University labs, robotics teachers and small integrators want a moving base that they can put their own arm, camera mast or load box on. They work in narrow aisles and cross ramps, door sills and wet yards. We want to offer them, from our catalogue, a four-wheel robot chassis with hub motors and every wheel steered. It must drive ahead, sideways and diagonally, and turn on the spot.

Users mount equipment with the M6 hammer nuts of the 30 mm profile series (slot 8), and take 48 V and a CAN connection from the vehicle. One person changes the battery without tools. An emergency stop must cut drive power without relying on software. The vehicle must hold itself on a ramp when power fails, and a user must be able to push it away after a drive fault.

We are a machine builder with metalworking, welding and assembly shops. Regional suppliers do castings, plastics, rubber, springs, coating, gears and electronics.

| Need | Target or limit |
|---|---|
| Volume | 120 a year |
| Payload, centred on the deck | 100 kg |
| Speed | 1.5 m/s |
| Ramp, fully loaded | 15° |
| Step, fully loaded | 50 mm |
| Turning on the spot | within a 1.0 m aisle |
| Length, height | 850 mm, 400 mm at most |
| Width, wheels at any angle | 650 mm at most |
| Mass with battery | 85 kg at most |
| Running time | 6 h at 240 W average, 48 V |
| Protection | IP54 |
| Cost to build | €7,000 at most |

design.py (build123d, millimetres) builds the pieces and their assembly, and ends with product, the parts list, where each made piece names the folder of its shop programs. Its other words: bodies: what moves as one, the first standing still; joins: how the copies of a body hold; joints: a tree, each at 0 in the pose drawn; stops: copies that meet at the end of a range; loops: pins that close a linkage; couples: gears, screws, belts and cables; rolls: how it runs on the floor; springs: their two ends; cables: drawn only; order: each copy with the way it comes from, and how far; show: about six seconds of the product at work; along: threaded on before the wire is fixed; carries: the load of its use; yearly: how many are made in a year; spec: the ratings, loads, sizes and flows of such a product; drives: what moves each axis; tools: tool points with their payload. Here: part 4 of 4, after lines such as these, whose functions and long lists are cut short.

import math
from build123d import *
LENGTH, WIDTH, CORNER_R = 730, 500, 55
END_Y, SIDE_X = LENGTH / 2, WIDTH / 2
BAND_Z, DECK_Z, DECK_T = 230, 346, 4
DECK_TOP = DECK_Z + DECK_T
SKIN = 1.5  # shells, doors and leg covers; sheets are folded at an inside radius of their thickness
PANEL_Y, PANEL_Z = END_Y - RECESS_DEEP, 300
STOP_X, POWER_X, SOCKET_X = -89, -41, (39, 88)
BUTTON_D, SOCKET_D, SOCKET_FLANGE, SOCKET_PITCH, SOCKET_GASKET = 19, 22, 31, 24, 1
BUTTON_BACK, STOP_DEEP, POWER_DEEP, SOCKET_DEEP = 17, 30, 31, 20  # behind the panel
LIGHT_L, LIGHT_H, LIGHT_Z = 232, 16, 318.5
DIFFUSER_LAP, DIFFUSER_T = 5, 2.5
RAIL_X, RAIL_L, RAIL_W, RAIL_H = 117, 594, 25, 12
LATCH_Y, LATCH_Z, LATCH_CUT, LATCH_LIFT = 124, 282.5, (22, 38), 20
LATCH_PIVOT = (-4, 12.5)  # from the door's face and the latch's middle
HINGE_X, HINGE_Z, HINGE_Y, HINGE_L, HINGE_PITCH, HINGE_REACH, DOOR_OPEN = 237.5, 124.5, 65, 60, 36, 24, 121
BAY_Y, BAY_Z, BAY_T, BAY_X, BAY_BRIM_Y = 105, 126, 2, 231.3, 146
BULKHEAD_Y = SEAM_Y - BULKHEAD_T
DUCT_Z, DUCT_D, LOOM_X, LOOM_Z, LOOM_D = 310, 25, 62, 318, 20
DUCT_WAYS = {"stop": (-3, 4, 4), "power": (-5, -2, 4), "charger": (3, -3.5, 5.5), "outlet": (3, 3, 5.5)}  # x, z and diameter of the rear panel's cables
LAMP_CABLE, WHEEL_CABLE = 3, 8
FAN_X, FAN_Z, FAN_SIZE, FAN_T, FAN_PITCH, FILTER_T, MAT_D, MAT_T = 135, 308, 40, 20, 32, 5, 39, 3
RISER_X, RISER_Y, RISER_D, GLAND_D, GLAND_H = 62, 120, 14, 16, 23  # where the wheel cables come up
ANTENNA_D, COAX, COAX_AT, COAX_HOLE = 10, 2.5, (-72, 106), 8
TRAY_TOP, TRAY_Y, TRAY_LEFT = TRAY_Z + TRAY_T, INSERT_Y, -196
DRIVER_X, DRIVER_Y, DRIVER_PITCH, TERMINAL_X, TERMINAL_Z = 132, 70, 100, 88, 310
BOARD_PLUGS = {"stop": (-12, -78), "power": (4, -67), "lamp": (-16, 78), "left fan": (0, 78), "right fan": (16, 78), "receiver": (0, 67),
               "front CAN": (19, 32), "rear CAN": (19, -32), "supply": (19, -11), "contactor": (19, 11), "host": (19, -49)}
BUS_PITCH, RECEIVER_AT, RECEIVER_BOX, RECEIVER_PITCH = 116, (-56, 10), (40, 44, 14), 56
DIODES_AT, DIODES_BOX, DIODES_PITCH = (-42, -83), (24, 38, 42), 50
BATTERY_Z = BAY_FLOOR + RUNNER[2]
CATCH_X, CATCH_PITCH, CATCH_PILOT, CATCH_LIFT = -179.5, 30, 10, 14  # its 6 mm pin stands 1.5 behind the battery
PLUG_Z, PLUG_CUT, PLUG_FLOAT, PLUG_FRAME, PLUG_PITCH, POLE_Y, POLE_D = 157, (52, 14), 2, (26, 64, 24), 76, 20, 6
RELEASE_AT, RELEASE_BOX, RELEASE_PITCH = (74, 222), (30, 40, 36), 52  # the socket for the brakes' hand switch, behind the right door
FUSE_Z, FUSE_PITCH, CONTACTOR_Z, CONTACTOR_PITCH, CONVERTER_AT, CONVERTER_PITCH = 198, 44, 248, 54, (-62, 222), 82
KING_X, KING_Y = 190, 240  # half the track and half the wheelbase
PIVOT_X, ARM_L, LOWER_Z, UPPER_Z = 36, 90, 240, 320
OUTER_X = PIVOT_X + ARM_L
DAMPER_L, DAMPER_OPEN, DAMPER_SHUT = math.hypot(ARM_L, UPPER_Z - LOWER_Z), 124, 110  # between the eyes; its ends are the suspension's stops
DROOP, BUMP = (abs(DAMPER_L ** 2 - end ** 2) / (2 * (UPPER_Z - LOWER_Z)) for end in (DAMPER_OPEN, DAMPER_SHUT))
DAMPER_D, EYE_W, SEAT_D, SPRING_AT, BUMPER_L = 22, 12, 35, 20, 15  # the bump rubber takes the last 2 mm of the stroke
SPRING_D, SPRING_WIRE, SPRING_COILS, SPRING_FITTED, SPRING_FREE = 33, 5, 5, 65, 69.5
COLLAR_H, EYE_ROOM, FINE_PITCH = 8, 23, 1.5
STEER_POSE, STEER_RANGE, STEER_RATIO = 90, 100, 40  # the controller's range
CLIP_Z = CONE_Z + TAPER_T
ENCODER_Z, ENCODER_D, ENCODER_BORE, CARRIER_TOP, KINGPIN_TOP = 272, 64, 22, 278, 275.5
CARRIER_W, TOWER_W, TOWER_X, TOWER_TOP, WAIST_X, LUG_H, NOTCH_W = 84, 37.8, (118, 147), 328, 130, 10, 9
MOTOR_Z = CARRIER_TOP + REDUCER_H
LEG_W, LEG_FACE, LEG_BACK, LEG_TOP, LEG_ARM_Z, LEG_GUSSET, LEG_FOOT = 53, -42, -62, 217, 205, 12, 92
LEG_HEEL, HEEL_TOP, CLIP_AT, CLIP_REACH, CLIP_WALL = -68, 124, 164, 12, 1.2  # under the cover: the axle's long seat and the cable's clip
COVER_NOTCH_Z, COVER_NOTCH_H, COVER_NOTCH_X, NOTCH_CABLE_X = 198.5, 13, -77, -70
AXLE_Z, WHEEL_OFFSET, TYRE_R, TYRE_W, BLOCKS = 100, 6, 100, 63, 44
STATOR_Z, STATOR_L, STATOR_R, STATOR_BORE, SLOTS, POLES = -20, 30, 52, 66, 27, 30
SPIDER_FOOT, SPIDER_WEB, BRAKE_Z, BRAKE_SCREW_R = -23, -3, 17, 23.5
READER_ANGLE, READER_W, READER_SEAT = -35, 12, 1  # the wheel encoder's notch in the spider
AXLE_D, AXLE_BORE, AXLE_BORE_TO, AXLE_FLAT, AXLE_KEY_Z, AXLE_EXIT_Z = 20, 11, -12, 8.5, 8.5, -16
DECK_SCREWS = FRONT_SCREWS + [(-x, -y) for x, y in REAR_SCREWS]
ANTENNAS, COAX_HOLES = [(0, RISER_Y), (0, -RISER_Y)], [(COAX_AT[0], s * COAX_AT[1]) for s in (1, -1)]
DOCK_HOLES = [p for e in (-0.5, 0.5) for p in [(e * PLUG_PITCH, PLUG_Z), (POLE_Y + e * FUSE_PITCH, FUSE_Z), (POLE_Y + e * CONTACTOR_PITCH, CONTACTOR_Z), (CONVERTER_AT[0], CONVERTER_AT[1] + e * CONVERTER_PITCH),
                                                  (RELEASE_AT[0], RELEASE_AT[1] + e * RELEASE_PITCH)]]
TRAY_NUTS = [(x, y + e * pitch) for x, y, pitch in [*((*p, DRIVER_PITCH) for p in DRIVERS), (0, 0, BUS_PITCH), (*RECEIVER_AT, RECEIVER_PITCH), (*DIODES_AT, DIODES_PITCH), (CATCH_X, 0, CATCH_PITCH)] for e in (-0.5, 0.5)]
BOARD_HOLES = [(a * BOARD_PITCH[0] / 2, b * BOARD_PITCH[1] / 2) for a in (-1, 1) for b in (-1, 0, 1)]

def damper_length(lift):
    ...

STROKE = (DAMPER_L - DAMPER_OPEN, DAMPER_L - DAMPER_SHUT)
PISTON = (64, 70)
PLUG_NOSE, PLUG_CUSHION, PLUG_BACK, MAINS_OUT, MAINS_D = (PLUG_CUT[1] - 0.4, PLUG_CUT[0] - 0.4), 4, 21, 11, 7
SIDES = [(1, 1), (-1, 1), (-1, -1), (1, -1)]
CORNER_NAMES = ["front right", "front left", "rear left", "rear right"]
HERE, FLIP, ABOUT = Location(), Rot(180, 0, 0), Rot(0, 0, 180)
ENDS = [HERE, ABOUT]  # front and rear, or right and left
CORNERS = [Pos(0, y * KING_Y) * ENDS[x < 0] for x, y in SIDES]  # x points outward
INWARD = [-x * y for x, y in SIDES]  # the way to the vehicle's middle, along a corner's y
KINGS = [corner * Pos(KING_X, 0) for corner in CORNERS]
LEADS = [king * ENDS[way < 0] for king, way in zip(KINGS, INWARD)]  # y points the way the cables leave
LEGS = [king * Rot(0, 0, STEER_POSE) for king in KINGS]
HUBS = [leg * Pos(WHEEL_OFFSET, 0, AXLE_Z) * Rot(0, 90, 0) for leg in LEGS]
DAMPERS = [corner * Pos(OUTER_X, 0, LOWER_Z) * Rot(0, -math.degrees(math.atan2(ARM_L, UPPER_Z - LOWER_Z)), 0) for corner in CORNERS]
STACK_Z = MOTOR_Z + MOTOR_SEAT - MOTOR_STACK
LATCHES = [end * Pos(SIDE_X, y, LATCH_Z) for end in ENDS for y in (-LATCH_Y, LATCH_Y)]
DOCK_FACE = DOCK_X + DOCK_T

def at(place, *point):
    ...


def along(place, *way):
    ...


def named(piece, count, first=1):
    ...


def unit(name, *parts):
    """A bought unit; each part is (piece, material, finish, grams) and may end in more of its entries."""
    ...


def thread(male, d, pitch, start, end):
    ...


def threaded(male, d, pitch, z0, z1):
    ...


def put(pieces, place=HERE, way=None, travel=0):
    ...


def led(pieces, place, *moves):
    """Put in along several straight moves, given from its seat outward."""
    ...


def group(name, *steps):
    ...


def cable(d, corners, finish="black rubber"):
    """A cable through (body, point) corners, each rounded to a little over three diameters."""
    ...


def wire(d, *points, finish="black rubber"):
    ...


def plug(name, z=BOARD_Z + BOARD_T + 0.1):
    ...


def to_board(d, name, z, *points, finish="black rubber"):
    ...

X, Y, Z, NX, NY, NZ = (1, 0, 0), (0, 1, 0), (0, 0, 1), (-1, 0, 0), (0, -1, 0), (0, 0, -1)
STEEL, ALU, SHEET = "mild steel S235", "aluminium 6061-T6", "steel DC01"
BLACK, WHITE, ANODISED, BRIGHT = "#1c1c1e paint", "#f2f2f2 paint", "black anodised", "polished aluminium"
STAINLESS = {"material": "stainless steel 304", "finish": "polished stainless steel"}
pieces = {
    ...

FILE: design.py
    **unit("hardened dowel pin ISO 8734, 8 m6 x 30, C1", ("Stop pin", "hardened martensitic stainless steel", "polished stainless steel", 12)),
    **unit("hardened dowel pin ISO 8734, 8 m6 x 20, C1", ("Limit pin", "hardened martensitic stainless steel", "polished stainless steel", 8)),
    **unit("shim DIN 988, 15 x 21 x 0.5", ("Axle shim", "spring steel", "steel", 0.7)),
    **unit("wave spring washer for a 16 mm bearing, 15.6 x 12.8 x 0.2, 20 N", ("Wave washer", "spring steel", "steel", 0.1)),
    **unit("weld stud M4 x 10, ISO 13918 PT, steel 4.8, copper plated", ("Grille stud", STEEL, "copper plated steel", 0.9, threaded(True, 4, 0.7, 2, 10))),
    **unit("heavy washer DIN 7349, 4.3 x 12 x 1.6", ("Grille washer", "stainless steel 304", "stainless steel", 1.2)),
    **unit("membrane grommet, hole 25, sheet 3, pierced for four cables", ("Duct grommet", "rubber", "black rubber", 4)),
    **unit("membrane grommet, hole 25, sheet 3, pierced for one cable", ("Lamp grommet", "rubber", "black rubber", 4)),
    **unit("slide-in edge grommet, notch 13, sheet 1.5, bore 10", ("Notch grommet", "rubber", "black rubber", 1)),
    **unit("quick-fit rubber grommet, hole 25, bore 19, sheet 4", ("Plate grommet", "rubber", "black rubber", 3)),
    **unit("nylon cable sleeve 11 x 9 x 38", ("Axle sleeve", "PA6", "black plastic", 1.4)),
    **unit("oval cable bush 14 x 8", ("Lead bush", "rubber", "black rubber", 0.3)),
    **unit("membrane grommet, hole 20, sheet 3, pierced for two cables", ("Loom grommet", "rubber", "black rubber", 2)),
    **unit("quick-fit rubber grommet, hole 14, bore 8, sheet 2", ("Riser grommet", "rubber", "black rubber", 1)),
    **unit("quick-fit rubber grommet, hole 8, bore 2.5, sheet 2", ("Coax grommet", "rubber", "black rubber", 0.5)),
    **unit("nylon gland M16 x 1.5 for an 8 mm cable, IP68, with a brass lock nut", ("Cable gland", "PA6", "black plastic", 6, threaded(True, GLAND_D, FINE_PITCH, 0, -7)),
           ("Gland nut", "brass", "nickel", 2.6, threaded(False, GLAND_D, FINE_PITCH, 0, 2.8))),
    **unit("nylon P-clip 8 mm, 10 wide, M4, black", ("Cable clip", "PA6", "black plastic", 0.7, {"flexible": True})),
    **unit("adhesive-lined heat-shrink boot, 17 to 4", ("Switch boot", "rubber", "black rubber", 1.7)),
    **unit("adhesive-lined heat-shrink boot, 22 to 5.5", ("Socket boot", "rubber", "black rubber", 2.4)),
    **unit("flat EPDM gasket for a size 20 flanged socket, 1 thick", ("Socket gasket", "rubber", "black rubber", 0.7)),
    **unit("self-adhesive UHMW-PE wear strip 20 x 3, 360 long, one end skived", ("Guide strip", "UHMW-PE", "black plastic", 20)),
    **unit("self-adhesive UHMW-PE wear strip 20 x 5, 390 long", ("Runner", "UHMW-PE", "black plastic", 37)),
    **unit("self-adhesive UHMW-PE wear strip 10 x 5, 202 long", ("Sill", "UHMW-PE", "black plastic", 9.5)),
    **unit("plain rubber buffer 25 x 40, 70 Shore A", ("Battery pad", "rubber", "black rubber", 23)),
    **unit("self-adhesive soft EPDM foam strip 15 x 10, mitred and trimmed", ("Door seal", "foam", "black rubber", 16)),
    **unit("self-adhesive soft EPDM foam strip 10 x 5", ("Deck seal", "foam", "black rubber", 2)),
    **unit("steel butt hinge 60, one leaf to weld on", ("Hinge fixed leaf", STEEL, WHITE, 24), ("Hinge door leaf", STEEL, WHITE, 20)),
    **unit("flush paddle slam latch 26 x 42 with return spring and clamp bracket", ("Latch housing", "zinc", "chrome", 30, {"threads": [thread(False, 4, 0.7, [-17, 0, -6], [-11, 0, -6])]}),
           ("Latch lever", "zinc", "#c9c2b8 nickel", 12), ("Latch bracket", STEEL, "zinc steel", 8)),
    **unit("emergency stop button 19 mm, 29 mm head, twist release, 2 NC, 5 A", ("Stop switch", "stainless steel 304", "stainless steel", 28, threaded(True, BUTTON_D, 1, 0, -14)),
           ("Stop head", ALU, "#c8242c paint", 12), ("Stop nut", "brass", "nickel", 4, threaded(False, BUTTON_D, 1, 0, 3))),
    **unit("latching power button 19 mm, flush, 5 A, lit 12 V", ("Power switch", "stainless steel 304", "stainless steel", 22, threaded(True, BUTTON_D, 1, 0, -16)),
           ("Power button", "stainless steel 304", "#a9b8a6 steel", 4), ("Power nut", "brass", "nickel", 4, threaded(False, BUTTON_D, 1, 0, 3))),
    **unit("flanged 3-pole charging inlet, size 20, male, key A, 20 A, IP67, with tethered cap", ("Socket", "zinc", "chrome", 38), ("Socket cap", "rubber", "black rubber", 6)),
    **unit("flanged socket for 2 power and 3 signal poles, size 20, female, key B, 20 A, IP67, with tethered cap", ("Outlet", "zinc", "chrome", 40), ("Outlet cap", "rubber", "black rubber", 6)),
    **unit("2-pole female socket in a case with screw ears, 60 V 5 A, fused", ("Release socket", "ABS", "grey plastic", 45)),
    **unit("lithium-ion battery 48 V 40 Ah, 14 x 8 cells 21700 of 5 Ah, charged to 58 V, with protection board, thermistor and a 20 A fuse on its small poles", ("Battery", "cells in an aluminium case", "#24425f paint", 11000)),
    **unit("blind-mate battery plug, floating by 2, 2 x 75 A and 2 x 20 A", ("Plug frame", "PBT-GF30 V0", "grey plastic", 22), ("Plug cushion", "foam", "black rubber", 4),
           ("Battery plug", "PBT-GF30 V0", "grey plastic", 36), ("Plug contact", "copper", "silver", 8)),
    **unit("bolt-in fuse 58 V 60 A in a covered holder", ("Main fuse", "PA6-GF30 V0", "black plastic", 45)),
    **unit("DC contactor 100 A with precharge, coil 12 V 4 W", ("Contactor", "PA6-GF30 V0", "black plastic", 190)),
    **unit("DC converter 48 V to 12 V, 60 W, fused", ("Converter", "potted in aluminium", "aluminium", 180)),
    **unit("fused distribution block 58 V: 4 x 30 A drivers, 15 A outlet, 15 A charger", ("Distribution block", "PA6-GF30 V0", "black plastic", 210)),
    **unit("twin ideal-diode module 80 V, 2 x 20 A, with through terminals for signal cores", ("Diode module", "potted in aluminium", "aluminium", 70)),
    **unit("two-channel servo driver 48 V, 30 A and 16 A peak, CAN, with high-side brake output, torque-off input and overvoltage clamp", ("Motor driver", "board in an aluminium case", "#2a2d33 paint", 330)),
    **unit("radio receiver 2.4 GHz with two antenna sockets, S.BUS, 5 V 0.1 A", ("Receiver", "ABS", "black plastic", 20)),
    **unit("stub antenna 2.4 GHz, 48 long, IP67, with M10 x 1 stud and coax lead", ("Antenna", "ABS", "black plastic", 12, threaded(True, ANTENNA_D, 1, 0, -8)),
           ("Antenna nut", "brass", "nickel", 2.3, threaded(False, ANTENNA_D, 1, 0, 3))),
    **unit("brushless cooling fan, 40 square and 20 deep, 12 V 1.2 W", ("Fan", "PBT-GF30 V0", "black plastic", 25)),
    **unit("fan filter guard 40 with open-cell foam mat", ("Air filter", "ABS", "black plastic", 4), ("Filter mat", "foam", "black rubber", 0.2)),
    **unit("LED light bar 236 mm, 12 V 3 W", ("Light bar", "LEDs in an aluminium channel", "aluminium", 45)),
    **{f"{piece} {side}": {"bought": f"BEARING {size}"} for piece, size in (("Rotor bearing", 688), ("Axle bearing", 6004), ("End bearing", 6002)) for side in ("inner", "outer")},
    **{piece: {"bought": name, **STAINLESS} for piece, name in {
        "Fan screw": "ISO4762 M3x25", "Filter screw": "ISO4762 M3x8", "Board screw": "ISO4762 M3x8", "Tray screw": "ISO4762 M4x8", "Unit screw": "ISO4762 M4x8", "Dock screw": "ISO4762 M4x8",
        "Bay screw": "ISO7380 M5x8", "Shell screw": "ISO4762 M5x10", "Socket screw": "ISO7380 M3x10", "Hinge screw": "ISO7380 M4x6", "Latch screw": "ISO7380 M4x6", "Deck screw": "ISO10642 M5x10",
        "Rail screw": "ISO7380 M5x12", "Cap screw": "ISO4762 M5x16", "Housing bolt": "ISO4762 M5x16", "Motor screw": "ISO4762 M4x40", "Leg screw": "ISO10642 M5x16", "Clamp screw": "ISO4762 M6x20",
        "Cover screw": "ISO7380 M4x8", "Clip screw": "ISO7380 M4x10", "Guard screw": "ISO4762 M3x4", "Brake screw": "ISO4762 M4x25", "Hub screw": "ISO4762 M4x12", "Leg dowel": "ISO2338 4x12",
        "Standoff": "STANDOFF M3x8", "Socket nut": "ISO10511 M3", "Grille nut": "ISO10511 M4", "Keeper washer": "ISO7089 M5"}.items()},
    **{f"{place} nut": {"bought": f"CLINCH M{d}", "material": "steel C45", "finish": "zinc steel"}
       for place, d in (("Tray", 4), ("Hinge", 4), ("Bulkhead", 4), ("Shell", 5), ("Frame", 5), ("Cross member", 5), ("Dock", 5))},
}

bodies = {"frame": ["Spine plate-1"], "battery": ["Battery-1"], "battery catch": ["Catch pin-1"], "stop head": ["Stop head-1"], "power button": ["Power button-1"]}
joints, loops, couples, springs, stops, drives, cables, corner_steps = [], [], [], [], [], [], [], []
# The tyres are bonded as well as stretched on, and the wheel bearings' outer rings are pressed in with retaining compound.
# Screws in tapped holes and clinch nuts get medium threadlocker. Non-setting sealant closes the hub covers, the axles' bores, the steering drives' cable
# notches, and the seams and corners between bulkheads, battery bay, door frames and deck; it is not drawn
joins = [  # the frame's seams are MIG welds, closed all round at the bulkheads; the rims are stitch welded, the studs discharge welded, the nuts projection welded
    *[[spine, plate, "weld"] for spine in named("Spine plate", 2) for piece in ("Bulkhead", "Pivot plate", "Cross member") for plate in named(piece, 2)],
    *[[spine, plate, "weld"] for spine in named("Spine plate", 2) for plate in named("Damper plate", 4)],
    *[[part, f"{host}-{n // count + 1}", "press"] for piece, host, count in (("Frame nut", "Bulkhead", 6), ("Bulkhead nut", "Bulkhead", 4), ("Cross member nut", "Cross member", 2)) for n, part in enumerate(named(piece, 2 * count))],
    *[[part, "Battery dock-1", "press"] for part in named("Dock nut", 2)], *[[f"Deck seal-{n}", f"Door frame-{n}", "glue"] for n in (1, 2)],
    ["Front rim-1", "Front shell-1", "weld"], ["Rear rim-1", "Rear shell-1", "weld"], *[[stud, "Front shell-1", "weld"] for stud in named("Grille stud", 4)],
    *[[part, "Tray-1", "press"] for part in named("Tray nut", len(TRAY_NUTS)) + named("Standoff", len(BOARD_HOLES))],
    *[[part, "Battery bay-1", "press"] for part in named("Hinge nut", 8)],
    *[[part, "Front shell-1" if n < 6 else "Rear shell-1", "press"] for n, part in enumerate(named("Shell nut", 12))],
    *[[part, f"Bulkhead-{n // 2 + 1}", "snap"] for n, part in enumerate(named("Loom grommet", 4))], ["Duct grommet-1", "Bulkhead-2", "snap"],
    ["Diffuser-1", "Front shell-1", "glue"], ["Light bar-1", "Diffuser-1", "glue"], ["Battery pad-1", "Door-2", "glue"],
    *[[part, f"Pivot plate-{n // 4 + 1}", "weld"] for n, part in enumerate(named("Pivot nut", 8))],
    *[[part, "Tray-1" if n < 2 else "Battery bay-1", "glue"] for n, part in enumerate(named("Guide strip", 4) + named("Runner", 2) + named("Sill", 2))],
    *[[boot, part, "glue"] for boot, part in zip(named("Switch boot", 2) + named("Socket boot", 2), ("Stop switch-1", "Power switch-1", "Socket-1", "Outlet-1"))],
]

for k, (name, (sx, sy), way, corner, king, lead, steer, hub, damper) in enumerate(zip(CORNER_NAMES, SIDES, INWARD, CORNERS, KINGS, LEADS, LEGS, HUBS, DAMPERS)):
    def one(*kinds):
        return [f"{piece}-{k + 1}" for piece in kinds]

    def set_of(piece, count):
        return named(piece, count, k * count + 1)

    lower, upper = set_of("Wishbone", 2)
    bushes, cups, cones, hub_screws = set_of("Pivot bush", 8), set_of("Kingpin bearing cup", 2), set_of("Kingpin bearing cone", 2), set_of("Hub screw", 12)
    pin_nuts, clamp_screws, cover_screws = set_of("Pin nut", 2), set_of("Clamp screw", 4), set_of("Cover screw", 4)
    lower_arm, upper_arm, upright, shock, rod, knuckle, rotor, wheel = (f"{name} {part}" for part in ("lower arm", "upper arm", "carrier", "damper", "damper rod", "leg", "steering rotor", "wheel"))
    bodies |= {
        lower_arm: [lower, *bushes[:4]],
        upper_arm: [upper, *bushes[4:]],
        shock: one("Damper body", "Spring") + set_of("Spring collar", 2),
        rod: one("Damper rod", "Bump rubber"),
        upright: one("Carrier", "Bearing housing", "Stop pin", "Circlip", "Kingpin seal", "Steering encoder", "Reducer housing", "Rotor bearing outer", "Wave washer", "Steering stator", "Steering windings", "Steering Hall board", "Motor housing")
        + cups + set_of("Housing bolt", 4) + set_of("Motor screw", 4) + set_of("Outer pin", 2) + pin_nuts,
        rotor: one("Rotor hub", "Steering rotor", "Reducer input", "Rotor bearing inner"),
        knuckle: one("Leg", "Limit pin", "Cable clip", "Clip screw", "Kingpin", "Tab washer", "Kingpin nut", "Kingpin key", "Steering encoder ring", "Reducer output", "Leg dowel", "Axle clamp", "Leg cover", "Notch grommet",
                     "Axle", "Axle shim", "Axle sleeve", "Lead bush", "Axle key", "Spider", "Hub stator", "Hub coils", "Hub Hall board", "Wheel encoder", "Brake", "Axle bearing inner", "End bearing inner")
        + cones + set_of("Leg screw", 6) + clamp_screws + cover_screws + set_of("Brake screw", 3),
        wheel: one("Wheel rim", "Tyre", "Magnet ring", "Inner hub cover", "Outer hub cover", "Brake disc", "Brake hub", "Axle bearing outer", "End bearing outer", "Axle seal", "Wheel encoder ring") + hub_screws,
    }
    joins += [[part, lower if n < 4 else upper, "press"] for n, part in enumerate(bushes)]
    joins += [[part, *one("Bearing housing"), "press"] for part in cups + one("Kingpin seal", "Stop pin")] + [[part, *one("Kingpin"), "press"] for part in cones]
    joins += [[*one(a, b), how] for a, b, how in [
        ("Leg dowel", "Kingpin", "press"), ("Limit pin", "Leg", "press"), ("Brake hub", "Outer hub cover", "press"), ("Steering encoder ring", "Kingpin", "glue"), ("Steering encoder", "Carrier", "glue"),
        ("Steering stator", "Motor housing", "glue"), ("Steering rotor", "Rotor hub", "glue"), ("Rotor bearing inner", "Rotor hub", "press"),
        ("Spider", "Axle", "press"), ("Axle sleeve", "Axle", "press"), ("Lead bush", "Axle", "press"), ("Hub stator", "Spider", "glue"), ("Wheel encoder", "Spider", "glue"), ("Magnet ring", "Wheel rim", "glue"), ("Tyre", "Wheel rim", "press"),
        ("Axle bearing outer", "Inner hub cover", "press"), ("End bearing outer", "Outer hub cover", "press"), ("Axle seal", "Inner hub cover", "press"), ("Wheel encoder ring", "Inner hub cover", "glue")]]

    pivot = along(corner, *NY)
    travel = [round(math.degrees(math.asin(lift / ARM_L)), 2) for lift in (-DROOP, BUMP)]
    swing = [round(math.degrees(math.asin((UPPER_Z - LOWER_Z) / DAMPER_L) - math.asin((UPPER_Z - LOWER_Z - lift) / damper_length(lift))), 2) for lift in (-DROOP, BUMP)]
    joints += [
        {"name": f"{name} suspension", "type": "hinge", "on": "frame", "moves": lower_arm, "at": at(corner, PIVOT_X, 0, LOWER_Z), "axis": pivot, "range": travel, "holds_by": "load"},
        {"name": f"{name} carrier pivot", "type": "hinge", "on": lower_arm, "moves": upright, "at": at(corner, OUTER_X, 0, LOWER_Z), "axis": pivot, "range": [-end for end in travel[::-1]]},
        {"name": f"{name} upper pivot", "type": "hinge", "on": "frame", "moves": upper_arm, "at": at(corner, PIVOT_X, 0, UPPER_Z), "axis": pivot, "range": travel},
        {"name": f"{name} damper pivot", "type": "hinge", "on": "frame", "moves": shock, "at": at(corner, PIVOT_X, 0, UPPER_Z), "axis": pivot, "range": swing},
        {"name": f"{name} damper stroke", "type": "slide", "on": shock, "moves": rod, "at": at(damper, 0, 0, PISTON[0]), "axis": along(damper, *Z), "range": [round(v, 2) for v in STROKE]},
        {"name": f"{name} steering", "type": "hinge", "on": upright, "moves": knuckle, "at": at(king, 0, 0, CLIP_Z), "axis": Z, "range": [-STEER_RANGE - STEER_POSE, STEER_RANGE - STEER_POSE]},
        {"name": rotor, "type": "hinge", "on": upright, "moves": rotor, "at": at(king, 0, 0, STACK_Z), "axis": Z},
        {"name": wheel, "type": "hinge", "on": knuckle, "moves": wheel, "at": at(hub, 0, 0, 0), "axis": Y},
    ]
    loops += [{"between": [upper_arm, upright], "at": at(corner, OUTER_X, 0, UPPER_Z), "axis": pivot}, {"between": [rod, upright], "at": at(corner, OUTER_X, 0, LOWER_Z), "axis": pivot}]
    stops += [{"joint": f"{name} suspension", "at": end, "between": one("Damper rod", "Damper body")} for end in travel]
    couples += [{"follows": rotor, "drive": f"{name} steering", "ratio": STEER_RATIO, "between": one("Reducer input", "Reducer output"), "unit": True}]
    springs += [{"copy": one("Spring")[0], "from": [rod, at(damper, 0, 0, SPRING_AT)], "to": [shock, at(damper, 0, 0, SPRING_AT + SPRING_FITTED)]}]
    # Steering: 0.5 and 1.4 N m through 40 to 1 at 85%, the peak held to the reducer's. Wheel: direct, 143 rpm is 1.5 m/s. At 175 kg the rated 8 N m climb 9 degrees
    # without end; 15 degrees ask 12 N m with rolling resistance, which the motor gives for 5 minutes or 450 m, until its thermistor turns the driver down.
    drives += [
        {"joint": f"{name} steering", "by": one("Steering stator", "Steering rotor"), "rated": 17, "peak": 45, "speed": 180, "brake": False},
        {"joint": wheel, "by": one("Hub stator", "Magnet ring"), "rated": 8, "peak": 30, "speed": 860, "brake": True},
    ]

    def here(x, y, z):
        return [sx * x, sy * y, z]

    # The wheel's cable: through the axle, up through its clip inside the leg cover, out of the notch, and in a free loop of 280 mm to its gland.
    # The loop keeps bends of 24 and stays 11 from the tyre over the whole steering range.
    clip_x = LEG_BACK - CLIP_WALL - WHEEL_CABLE / 2
    in_leg = [((WHEEL_OFFSET + AXLE_EXIT_Z, 0, AXLE_Z - 0.4), NX), ((-53.5, 0, AXLE_Z - 0.4), NX), ((-78, 0, HEEL_TOP + 0.1), Z), ((clip_x, 0, CLIP_AT - 6), Z), ((clip_x, 0, CLIP_AT + 8), Z),
              ((NOTCH_CABLE_X, way * 27, COVER_NOTCH_Z), (-0.3, way, 0))]
    loop = [((241, 152, 186), (0.35, -0.7, -0.65)), ((212, 120, 141), (-0.95, -0.2, -0.3)), ((143, 115, 147), (-1, 0, 0.1)), ((83, 118, 168), (-0.85, 0.1, 0.55))] if way < 0 else \
           [((117, 307, 205), (-0.9, -0.4, 0.1)), ((80, 264, 197), (-0.4, -0.85, -0.35)), ((66, 204, 171), (-0.1, -0.95, -0.3)), ((62, 142, 171), (0, -0.85, 0.5))]
    in_body = [((RISER_X, RISER_Y, BAND_Z - BAY_T - GLAND_H), Z), ((RISER_X, RISER_Y, TERMINAL_Z - 25), Z), ((TERMINAL_X, RISER_Y, TERMINAL_Z), X)]
    cables += [{"d": WHEEL_CABLE, "finish": "black rubber", "through": [[knuckle, at(steer, *p), along(steer, *w)] for p, w in in_leg] + [["frame", here(*p), here(*w)] for p, w in loop + in_body]}]
    cables += [cable(2, [(knuckle, at(hub, *p)) for p in points], finish) for finish, points in [  # its leads inside the hub: phases and Hall sensors, brake, encoder
        ("yellow plastic", [(6, 0, AXLE_EXIT_Z), (18, 0, AXLE_EXIT_Z), (27, 0, STATOR_Z - 2.5), (STATOR_R - 13, 0, STATOR_Z - 2.5)]),
        ("red plastic", [(6, 0, AXLE_EXIT_Z + 3), (BRAKE_SCREW_R, 0, AXLE_EXIT_Z + 3), (BRAKE_SCREW_R, 0, BRAKE_Z)]),
        ("blue plastic", [(6, -2, AXLE_EXIT_Z + 1), (15, -2, AXLE_EXIT_Z + 1), (22.5, -15, AXLE_EXIT_Z + 1), (22.5, -15, SPIDER_FOOT + READER_SEAT)])]]
    cables += [  # steering motor and steering encoder, with a bend that takes up the suspension's travel
        cable(6, [(upright, here(KING_X, KING_Y - 28.3, MOTOR_Z + 4.7)), (upright, here(KING_X, 176, MOTOR_Z + 4.7)), ("frame", here(LOOM_X, 180, LOOM_Z + 3)), ("frame", here(LOOM_X, 100, LOOM_Z + 3)), ("frame", here(TERMINAL_X, 100, TERMINAL_Z + 3))], "orange plastic"),
        cable(4, [(upright, here(KING_X, KING_Y - CARRIER_W / 2, ENCODER_Z + 3)), (upright, here(KING_X, 168, ENCODER_Z + 3)), ("frame", here(LOOM_X, 170, LOOM_Z - 3)), ("frame", here(LOOM_X, 88, LOOM_Z - 3)), ("frame", here(TERMINAL_X, 88, TERMINAL_Z))]),
        wire(6, here(15, 43, TERMINAL_Z), here(TERMINAL_X, 43, TERMINAL_Z), finish="red plastic"),  # the driver's 48 V pair
    ]

    inward, outward = (0, way, 0), (0, -way, 0)
    corner_steps += [
        group(f"{name} stator", put(one("Axle")), put(one("Axle sleeve"), hub, NZ, 60), put(one("Lead bush"), hub, X, 15), put(one("Axle key"), hub, X, 20), put(one("Spider"), hub, Z, 70), put(one("Hub stator", "Hub coils", "Hub Hall board"), hub, Z, 70),
              put(one("Wheel encoder"), hub, NZ, 60), put(one("Brake", "Brake disc"), hub, Z, 30), put(set_of("Brake screw", 3), hub, NZ, 105)),
        group(f"{name} inner cover", put(one("Inner hub cover")), put(one("Axle bearing inner", "Axle bearing outer"), hub, Z, 20), put(one("Axle seal"), hub, NZ, 10), put(one("Wheel encoder ring"), hub, Z, 10)),
        group(f"{name} outer cover", put(one("Outer hub cover")), put(one("End bearing inner", "End bearing outer"), hub, NZ, 20), put(one("Brake hub"), hub, NZ, 15)),
        group(f"{name} rim", put(one("Wheel rim")), put(one("Magnet ring"), hub, NZ, 45), put(one("Tyre"), hub, Z, 65)),
        # The rim comes down over the stator on three guide studs in its screw holes. The brake is lifted with 48 V while the outer cover goes on, so its disc is free.
        group(wheel, put([f"@{name} stator"]), put([f"@{name} inner cover"], hub, NZ, 60), put([f"@{name} rim"], hub, Z, 80), put(hub_screws[6:], hub, NZ, 65),
              put(one("Axle shim"), hub, Z, 15), put([f"@{name} outer cover"], hub, Z, 25), put(hub_screws[:6], hub, Z, 30)),
        group(f"{name} motor rotor", put(one("Rotor hub")), put(one("Steering rotor"), king, Z, 25), put(one("Rotor bearing inner", "Rotor bearing outer"), king, Z, 10)),
        group(f"{name} motor stator", put(one("Motor housing")), put(one("Steering stator", "Steering windings", "Steering Hall board"), king, NZ, 30)),
        group(f"{name} reducer", put(one("Reducer housing", "Reducer output", "Reducer input")), put(one("Kingpin key"), steer, X, 45)),
        group(f"{name} pinned leg", put(one("Leg")), put(one("Limit pin"), king, Z, 15)),
        group(f"{name} leg cover", put(one("Leg cover")), put(one("Notch grommet"), steer, X, 40)),
        group(f"{name} coil-over", put(one("Damper body", "Damper rod", "Bump rubber")), put(one("Spring"), damper, Z, 115), *[put([part], damper, Z, 50) for part in set_of("Spring collar", 2)]),
        *[group(f"{name} {arm} arm", put([part]), *[put([b], corner, w, 9) for b, w in zip(four, (Y, NY, NY, Y))]) for arm, part, four in (("lower", lower, bushes[:4]), ("upper", upper, bushes[4:]))],
        group(name, put(one("Bearing housing")), put(one("Circlip"), king, Z, 25), put(cups[:1], king, NZ, 30), put(cups[1:], king, Z, 20), put(cones[:1], king, NZ, 30), put(one("Kingpin seal"), king, NZ, 10),
              put(one("Stop pin"), king, NZ, 20), put(one("Kingpin"), king, NZ, 90), put(cones[1:], king, Z, 50), put(one("Tab washer"), king, Z, 20), put(one("Kingpin nut"), king, Z, 20), put(one("Leg dowel"), king, NZ, 15),
              put(one("Carrier"), king, Z, 70), put(set_of("Housing bolt", 4), king, NZ, 35), put(one("Steering encoder ring", "Steering encoder"), king, Z, 65), put([f"@{name} reducer"], king, Z, 100),
              put([f"@{name} motor rotor"], king, Z, 40), put(one("Wave washer"), king, Z, 10), put([f"@{name} motor stator"], king, Z, 35), put(set_of("Motor screw", 4), king, Z, 65),
              put([f"@{name} pinned leg"], king, NZ, 25), put(set_of("Leg screw", 6), king, NZ, 135), put([f"@{wheel}"], king, NZ, 120), put(one("Axle clamp"), king, NZ, 95), put(clamp_screws, king, NZ, 110),
              put(one("Cable clip"), steer, NX, 25), put(one("Clip screw"), steer, NX, 30), put([f"@{name} leg cover"], steer, NX, 45), put(cover_screws[:2], steer, Y, 90), put(cover_screws[2:], steer, NY, 90),
              put([f"@{name} coil-over"], corner, NX, 40), put([f"@{name} lower arm"], corner, NZ, 25) | {"path": [[0, 0, -25], [-160 * sx, 0, 0]]}, put([f"@{name} upper arm"], corner, Z, 30),
              put(set_of("Outer pin", 2), corner, outward, 130), put(pin_nuts, corner, inward, 70)),
        put([f"@{name}"], corner, X, 260), put(set_of("Inner pin", 2), corner, outward, 135),
    ]

door_steps = []
for k, (side, end) in enumerate(zip(("right", "left"), ENDS)):
    def pair(piece):
        return named(piece, 2, 2 * k + 1)

    stuck_on = [f"Door seal-{k + 1}"] + ["Battery pad-1"] * (side == "left")
    latches = {f"{side} latch {n + 1}": (LATCHES[2 * k + n], lever) for n, lever in enumerate(pair("Latch lever"))}
    bodies |= {f"{side} door": [f"Door-{k + 1}", *stuck_on] + [part for piece in ("Hinge door leaf", "Latch housing", "Latch bracket", "Latch screw") for part in pair(piece)]}
    bodies |= {latch: [lever] for latch, (_, lever) in latches.items()}
    joins += [[leaf, f"Door-{k + 1}", "weld"] for leaf in pair("Hinge door leaf")] + [[f"Door seal-{k + 1}", f"Door-{k + 1}", "glue"]]
    joints += [{"name": f"{side} door", "type": "hinge", "on": "frame", "moves": f"{side} door", "at": at(end, HINGE_X, 0, HINGE_Z), "axis": along(end, *Y), "range": [0, DOOR_OPEN],  # until its edge rests on the floor
                "after": {latch: LATCH_LIFT for latch in latches}, "holds_by": "hand"}]
    joints += [{"name": latch, "type": "hinge", "on": f"{side} door", "moves": latch, "at": at(place, LATCH_PIVOT[0], 0, LATCH_PIVOT[1]), "axis": along(end, *NY), "range": [0, LATCH_LIFT], "holds_by": "hand"}
               for latch, (place, _) in latches.items()]  # the latch's own spring returns the lever, and the door is pushed shut
    door_steps += [
        group(f"{side} door", put([f"Door-{k + 1}"]), *[put(list(leaves), end, NX, 60) for leaves in zip(pair("Hinge fixed leaf"), pair("Hinge door leaf"))], put(stuck_on, end, NX, 50),
              *[put(list(parts), end, X, 40) for parts in zip(pair("Latch housing"), pair("Latch lever"))], put(pair("Latch bracket"), end, NX, 50), put(pair("Latch screw"), end, NX, 40)),
        put([f"@{side} door"], end, X, 100), put(named("Hinge screw", 4, 4 * k + 1), end, NZ, 20),
    ]

OPEN = {side: {f"{side} latch 1": LATCH_LIFT, f"{side} latch 2": LATCH_LIFT, f"{side} door": DOOR_OPEN} for side in ("left", "right")}
joints += [
    # The catch's knob and the stop button also turn, the one into its rest position and the other to let go
    {"name": "battery catch", "type": "slide", "on": "frame", "moves": "battery catch", "at": [CATCH_X, 0, TRAY_TOP], "axis": Z, "range": [0, CATCH_LIFT], "holds_by": ["Catch pin-1", "Catch body-1"]},
    {"name": "battery", "type": "slide", "on": "frame", "moves": "battery", "at": [0, 0, BATTERY_Z], "axis": NX, "range": [0, 420], "comes_out": True, "after": OPEN["left"] | {"battery catch": CATCH_LIFT}},
    {"name": "emergency stop", "type": "slide", "on": "frame", "moves": "stop head", "at": [STOP_X, -PANEL_Y, PANEL_Z], "axis": Y, "range": [0, 4], "holds_by": ["Stop head-1", "Stop switch-1"]},
    {"name": "power button", "type": "slide", "on": "frame", "moves": "power button", "at": [POWER_X, -PANEL_Y, PANEL_Z], "axis": Y, "range": [0, 2.5], "holds_by": ["Power button-1", "Power switch-1"]},
]

# Supply and signals
#   48 V, 60 A   battery > plug > main fuse > contactor > distribution block > four drivers (30 A fuses, 4 mm2 pairs); 10 mm2 mains
#   48 V, 15 A   distribution block's outlet fuse > diode > outlet; nothing can feed the drivers from there
#   58 V, 15 A   charging socket > diode > distribution block's charger fuse > the plug's small poles > battery; the socket's pins are dead without a charger
#   pilot        the charger's plug ties the socket's third pin to minus; the control board then keeps the contactor open
#   12 V, 5 A    the plug's small poles > converter > control board > power button > contactor coil, light bar, two fans
#   5 V, 3.3 V   regulators on the control board: radio receiver, microcontroller, CAN controller and transceivers
#   radio        two antennas under the battery bay's brims, one open to the front and one to the rear > coax > receiver
#   each corner  driver channel 1: hub motor (6 A, 23 A peak), its Hall sensors, thermistor, encoder and brake, in the 8 mm cable
#                driver channel 2: steering motor (5.5 A, 15 A peak) and its Hall sensors in the 6 mm cable; absolute encoder in the 4 mm cable
#   drive CAN    left front driver - right front driver - control board - right rear driver - left rear driver; the left drivers terminate it with 120 ohms
#   host CAN     the outlet's three signal poles > diode module's terminals > control board: the payload's computer sends speed and steering and reads the encoders
#   brakes       48 V from each driver, 0.5 A to lift and 0.13 A to hold; they close without power
#   release      the plug's small poles > release socket > hand switch > the brake plugs at the right drivers, and on to those at the left ones. It feeds the coils past contactor, main fuse,
#                stop button, control board and drivers, from the battery or from the charger, and the coils' minus returns beside it. Each brake plug holds two diodes, which part the
#                driver's output from this feed, a suppressor across the coil, and a resistor to the driver's torque-off input, so the drivers give no torque while it is on
#   stop button  one closed contact lies in the contactor's coil, so the drives lose power and the brakes close; the other goes to the microcontroller
# A pair or a multicore is drawn as one cable, without its plugs; each wheel's cable is unbroken from the hub to the driver's plug strip
MAINS_Z, MAINS_X, SMALL_X, LANE_Y, RED, BLUE = 322, DOCK_FACE + MAINS_OUT, DOCK_FACE + 19, -304, "red plastic", "blue plastic"
RELEASE_Y, RELEASE_TOP, STRIP_AT = RELEASE_AT[0], RELEASE_AT[1] + RELEASE_BOX[1] / 2, (TERMINAL_X + 5, 80, TERMINAL_Z + 6)
DIODES_SIDE, DIODES_END = DIODES_AT[0] + DIODES_BOX[0] / 2, DIODES_AT[1] + DIODES_BOX[1] / 2
cables += [
    wire(MAINS_D, (MAINS_X, POLE_Y, PLUG_Z + POLE_D / 2), (MAINS_X, POLE_Y, FUSE_Z - 15), finish=RED),
    wire(MAINS_D, (MAINS_X, POLE_Y, FUSE_Z + 15), (MAINS_X, POLE_Y, CONTACTOR_Z - 20), finish=RED),
    wire(MAINS_D, (MAINS_X, POLE_Y, CONTACTOR_Z + 20), (MAINS_X, POLE_Y, MAINS_Z), (15, POLE_Y, MAINS_Z), finish=RED),
    wire(MAINS_D, (MAINS_X, -POLE_Y, PLUG_Z + POLE_D / 2), (MAINS_X, -POLE_Y, MAINS_Z), (15, -POLE_Y, MAINS_Z)),
    wire(6, (SMALL_X, -9, PLUG_Z + PLUG_FRAME[0] / 2), (SMALL_X, -9, 230), (SMALL_X, -31, MAINS_Z), (15, -31, MAINS_Z), finish=BLUE),
    *[wire(4, (SMALL_X, side * PLUG_FRAME[1] / 2, PLUG_Z), (SMALL_X, y, PLUG_Z), (SMALL_X, y, z), finish=RED)  # to the converter and to the release socket
      for side, y, z in ((-1, -50, CONVERTER_AT[1] - 34), (1, RELEASE_Y, RELEASE_TOP - RELEASE_BOX[1]))],
    wire(3, (SMALL_X, STRIP_AT[1], RELEASE_TOP), (SMALL_X, STRIP_AT[1], 332), (*STRIP_AT[:2], 332), STRIP_AT, finish=RED),
    wire(3, (SMALL_X, RELEASE_Y - 6, RELEASE_TOP), (SMALL_X, RELEASE_Y - 6, 332), (SMALL_X, -STRIP_AT[1], 332), (STRIP_AT[0], -STRIP_AT[1], 332), (STRIP_AT[0], -STRIP_AT[1], STRIP_AT[2]), finish=RED),
    to_board(4, "supply", 312, (SMALL_X, -48, CONVERTER_AT[1] + 34), (SMALL_X, -48, 280), (SMALL_X, BOARD_PLUGS["supply"][1], 312), finish="yellow plastic"),
    to_board(3, "contactor", 312, (MAINS_X + 12, BOARD_PLUGS["contactor"][1], CONTACTOR_Z + 20), (MAINS_X + 12, BOARD_PLUGS["contactor"][1], 312)),
    *[to_board(3, name, TERMINAL_Z, (TERMINAL_X, BOARD_PLUGS[name][1], TERMINAL_Z), finish="purple plastic") for name in ("front CAN", "rear CAN")],
    *[wire(3, (TERMINAL_X, y, TERMINAL_Z), (-TERMINAL_X, y, TERMINAL_Z), finish="purple plastic") for y in (-56, 56)],
    *[wire(3, (TERMINAL_X, y, TERMINAL_Z), (-TERMINAL_X, y, TERMINAL_Z), finish=RED) for y in (-61, 61)],  # the release, on to the left brake plugs
    to_board(3, "receiver", 320, (RECEIVER_AT[0], 24, TRAY_TOP + RECEIVER_BOX[2]), (RECEIVER_AT[0], 24, 320), (RECEIVER_AT[0], BOARD_PLUGS["receiver"][1], 320)),
    *[wire(COAX, (*antenna, BAND_Z + 6), (*antenna, 255), (-20, y, 262), (x, y, 262), (x, y, 295), (x, RECEIVER_AT[1] + math.copysign(RECEIVER_BOX[1] / 2, y), 295)) for antenna, (x, y) in zip(ANTENNAS, COAX_HOLES)],
    *[wire(1.6, (x + pin, BULKHEAD_Y - FAN_T, 318), (x + pin, y, 324 + pin), (plug(name)[0] + pin, y, 324 + pin), (plug(name)[0] + pin, plug(name)[1], 324 + pin), (plug(name)[0] + pin, *plug(name)[1:]), finish=colour)
      for name, x, y in (("right fan", FAN_X - 17, 108), ("left fan", 17 - FAN_X, 94)) for pin, colour in ((-1.25, RED), (1.25, "black plastic"))],
    to_board(LAMP_CABLE, "lamp", DUCT_Z, (0, END_Y - SKIN - DIFFUSER_T - 9, LIGHT_Z), (0, 335, LIGHT_Z), (0, 305, DUCT_Z), (0, BOARD_PLUGS["lamp"][1], DUCT_Z)),
    *[to_board(d, name, DUCT_Z + z, (start, deep - PANEL_Y, PANEL_Z), (start, lane, PANEL_Z), (x, lane, DUCT_Z + z), (x, BOARD_PLUGS[name][1], DUCT_Z + z))
      for name, start, deep, lane in (("stop", STOP_X, STOP_DEEP, LANE_Y + 2), ("power", POWER_X, POWER_DEEP, LANE_Y + 1)) for x, z, d in [DUCT_WAYS[name]]],
    *[wire(d, (start, SOCKET_DEEP - PANEL_Y, PANEL_Z), (start, LANE_Y - 4, PANEL_Z), (x, LANE_Y - 4, DUCT_Z + z), (x, -138, DUCT_Z + z), (lane, y - 22, MAINS_Z), (lane, y, MAINS_Z), (DIODES_SIDE, y, MAINS_Z), finish=colour)
      for name, start, lane, y, colour in zip(("charger", "outlet"), SOCKET_X, (11, 3), (-82, -94), (BLUE, RED)) for x, z, d in [DUCT_WAYS[name]]],
    *[wire(5.5, (DIODES_AT[0] + x, DIODES_END, 320), (DIODES_AT[0] + x, y, 320), (-15, y, 320), finish=colour) for x, y, colour in ((6, -44, BLUE), (-6, -30, RED))],
    to_board(3, "host", 320, (DIODES_SIDE, DIODES_END - 4, 320), (30, DIODES_END - 4, 320), finish="purple plastic"),
]


def shell_steps(side, end, first):
    return [put([f"{side} shell-1"]), put([f"{side} rim-1"], end, Z, 10), put(named("Shell nut", 6, first), end, Y, 10)]


order = [
    *[step for n, end in enumerate(ENDS) for step in (
        group(f"bulkhead {n + 1}", put([f"Bulkhead-{n + 1}"]), put(named("Frame nut", 4, 6 * n + 1), end, Z, 10), put(named("Frame nut", 2, 6 * n + 5), end, NZ, 10), put(named("Bulkhead nut", 4, 4 * n + 1), end, Y, 10)),
        group(f"cross member {n + 1}", put([f"Cross member-{n + 1}"]), put(named("Cross member nut", 2, 2 * n + 1), end, NZ, 10)),
        group(f"pivot plate {n + 1}", put([f"Pivot plate-{n + 1}"]), put(named("Pivot nut", 4, 4 * n + 1), end, NY, 10)))],
    put(["@bulkhead 1"]), put(named("Spine plate", 2), HERE, NZ, 130), put(["@bulkhead 2"], HERE, Z, 130), put(named("Damper plate", 4), HERE, Z, 130),
    *[put([f"@{plate} {n}"], HERE, Z, 130) for plate in ("pivot plate", "cross member") for n in (1, 2)],
    *[step for n, (end, duct, screws) in enumerate(zip(ENDS, ("Lamp grommet-1", "Duct grommet-1"), (named("Filter screw", 4), named("Filter screw", 8, 5)))) for step in (
        put([duct, *named("Loom grommet", 2, 2 * n + 1)], end, NY, 30), put([f"Plate grommet-{2 * n + 1}"], end, Y, 15), put([f"Plate grommet-{2 * n + 2}"], end, NY, 15),
        put(named("Air filter", 2, 2 * n + 1) + named("Filter mat", 2, 2 * n + 1), end, Y, 20), put(screws, end, Y, 20), put(named("Splash guard", 2, 2 * n + 1), end, Y, 20), put(named("Guard screw", 4, 4 * n + 1), end, Y, 20))],
    put(named("Fan", 2), HERE, NY, 30), put(named("Fan screw", 4), HERE, NY, 40),
    group("tray", put(["Tray-1"]), put(named("Tray nut", len(TRAY_NUTS)), HERE, NZ, 30), put(named("Standoff", len(BOARD_HOLES)), HERE, NZ, 35),
          put(named("Riser grommet", 4) + named("Coax grommet", 2), HERE, Z, 30), put(named("Guide strip", 2), HERE, NZ, 30)),
    {"put": ["@tray"], "path": [[0, 0, -10], [-430, 0, 0]]}, put(named("Tray screw", 4), HERE, NY, 30), put(named("Tray screw", 4, 5), HERE, Y, 30),
    put(named("Motor driver", 4) + ["Distribution block-1", "Receiver-1", "Diode module-1", "Control board-1"], HERE, Z, 70), put(["Catch body-1", "Catch pin-1"], HERE, Z, 85),
    put(named("Unit screw", len(TRAY_NUTS) - 2) + named("Board screw", len(BOARD_HOLES)), HERE, Z, 70),
    *[led([screw], HERE, (0, 0, 10), (0, y, 0), (0, 0, 70)) for screw, y in zip(named("Unit screw", 2, len(TRAY_NUTS) - 1), (-10, 10))],
    group("dock", put(["Battery dock-1"]), put(named("Dock nut", 2), HERE, Z, 10), put(["Plug frame-1", "Plug cushion-1", "Battery plug-1", *named("Plug contact", 2)], HERE, X, 50),
          put(["Main fuse-1", "Contactor-1", "Converter-1"], HERE, X, 50), put(["Release socket-1"], HERE, X, 50), put(named("Dock screw", len(DOCK_HOLES)), HERE, X, 55)),
    group("bay", put(["Battery bay-1"]), put(named("Hinge nut", 8), HERE, Z, 110), put(named("Sill", 2), HERE, Z, 110), put(named("Guide strip", 2, 3) + named("Runner", 2), HERE, Z, 110),
          put(named("Cable gland", 4) + named("Antenna", 2), HERE, NZ, 115), put(named("Gland nut", 4) + named("Antenna nut", 2), HERE, Z, 15), put(["@dock"], HERE, Z, 110), put(named("Bay screw", 2, 9), HERE, NZ, 15)),
    put(["@bay"], HERE, NZ, 60), put(named("Bay screw", 8), HERE, NZ, 115),
    *corner_steps,
    *[step for n, end in enumerate(ENDS, 1) for step in (put([f"Door frame-{n}"], end, X, 30), put([f"Deck seal-{n}"], end, Z, 10))],
    group("front shell", *shell_steps("Front", HERE, 1), put(named("Grille stud", 4), HERE, NY, 220), put(["Grille-1"], HERE, NY, 220), put(named("Grille washer", 4), HERE, NY, 220), put(named("Grille nut", 4), HERE, NY, 220),
          put(["Diffuser-1"], HERE, NY, 220), put(["Light bar-1"], HERE, NY, 220)),
    group("rear shell", *shell_steps("Rear", ABOUT, 7), put(["Stop switch-1", "Stop head-1"], HERE, NY, 50), put(["Stop nut-1"], HERE, Y, 205), put(["Power switch-1", "Power button-1"], HERE, NY, 50), put(["Power nut-1"], HERE, Y, 205),
          put(named("Socket gasket", 2), HERE, NY, 30), put(["Socket-1", "Outlet-1"], HERE, NY, 40), put(named("Socket screw", 8), HERE, NY, 30), put(named("Socket nut", 8), HERE, Y, 205),
          put(["Socket cap-1", "Outlet cap-1"], HERE, NY, 20), put(named("Switch boot", 2) + named("Socket boot", 2), HERE, Y, 205)),
    put(["@front shell"], HERE, Z, 130), put(["@rear shell"], HERE, Z, 130),
    *[led(named("Shell screw", 2, 4 * n + 2 * m + 1), end, (0, -30, 0), (side * 50, 0, 0)) for n, end in enumerate(ENDS) for m, side in enumerate((-1, 1))],
    put(["Battery-1"], HERE, NX, 480) | {"aside": {"Catch pin-1": [0, 0, CATCH_LIFT]}},
    *door_steps, *[led([f"{piece}-{2 * n + m + 1}"], end, (0, -out, 0), (-side * 25, 0, 0), (0, -20, 0), (0, 0, 80))
                   for n, end in enumerate(ENDS) for m, side in enumerate((-1, 1)) for piece, out in (("Keeper washer", 8), ("Latch keeper", 45))],
    put(["Deck-1"], HERE, Z, 20), put(named("Deck screw", len(DECK_SCREWS)), HERE, Z, 20), put(named("Rail", 2), HERE, Z, 20), put(named("Rail screw", 4), HERE, Z, 30),
    put(["Rail cap-1", "Rail cap-3"], HERE, NY, 90), put(["Rail cap-2", "Rail cap-4"], HERE, Y, 90), put(named("Cap screw", 4), HERE, Z, 30),
]


def steered(angles):
    return {f"{name} steering": round(angle - STEER_POSE, 1) for name, angle in zip(CORNER_NAMES, angles)}


SPIN = math.degrees(math.atan2(KING_Y, KING_X))  # all four axles point at the vehicle's middle
show = [
    {"light": True, "seconds": 0.4},
    {"move": {"roll": 300}, "seconds": 1.2},
    {"move": {"roll": 0}, "seconds": 1},
    {"move": steered([0, 0, 0, 0]), "seconds": 1},
    {"move": steered([SPIN, -SPIN, SPIN, -SPIN]), "seconds": 0.8},
    {"move": steered([-45] * 4), "seconds": 1},
    {"move": {"front left suspension": 9, "rear right suspension": 9}, "seconds": 0.5},
    {"move": {"front left suspension": 0, "rear right suspension": 0} | steered([STEER_POSE] * 4), "seconds": 1.1},
]

product = {
    "name": "Four-wheel steered hub motor robot chassis",
    "yearly": 120,
    "pieces": pieces,
    "bodies": bodies,
    "joins": joins,
    "joints": joints,
    "stops": stops,
    "loops": loops,
    "couples": couples,
    "springs": springs,
    "drives": drives,
    "rolls": {"along": X, "wheels": [[f"{name} wheel", f"Tyre-{k + 1}"] for k, name in enumerate(CORNER_NAMES)]},
    "tools": [{"on": "Deck-1", "at": [0, 0, DECK_TOP + RAIL_H], "payload_kg": 100}],
    "carries": [{"on": named("Rail", 2), "newtons": 981}],
    "cables": cables,
    "order": order,
    "show": show,
    "spec": {"size": [None, LENGTH, 365], "grams": 75000, "volts": 48, "watts": 240, "run_hours": 6, "ip": 54},
}
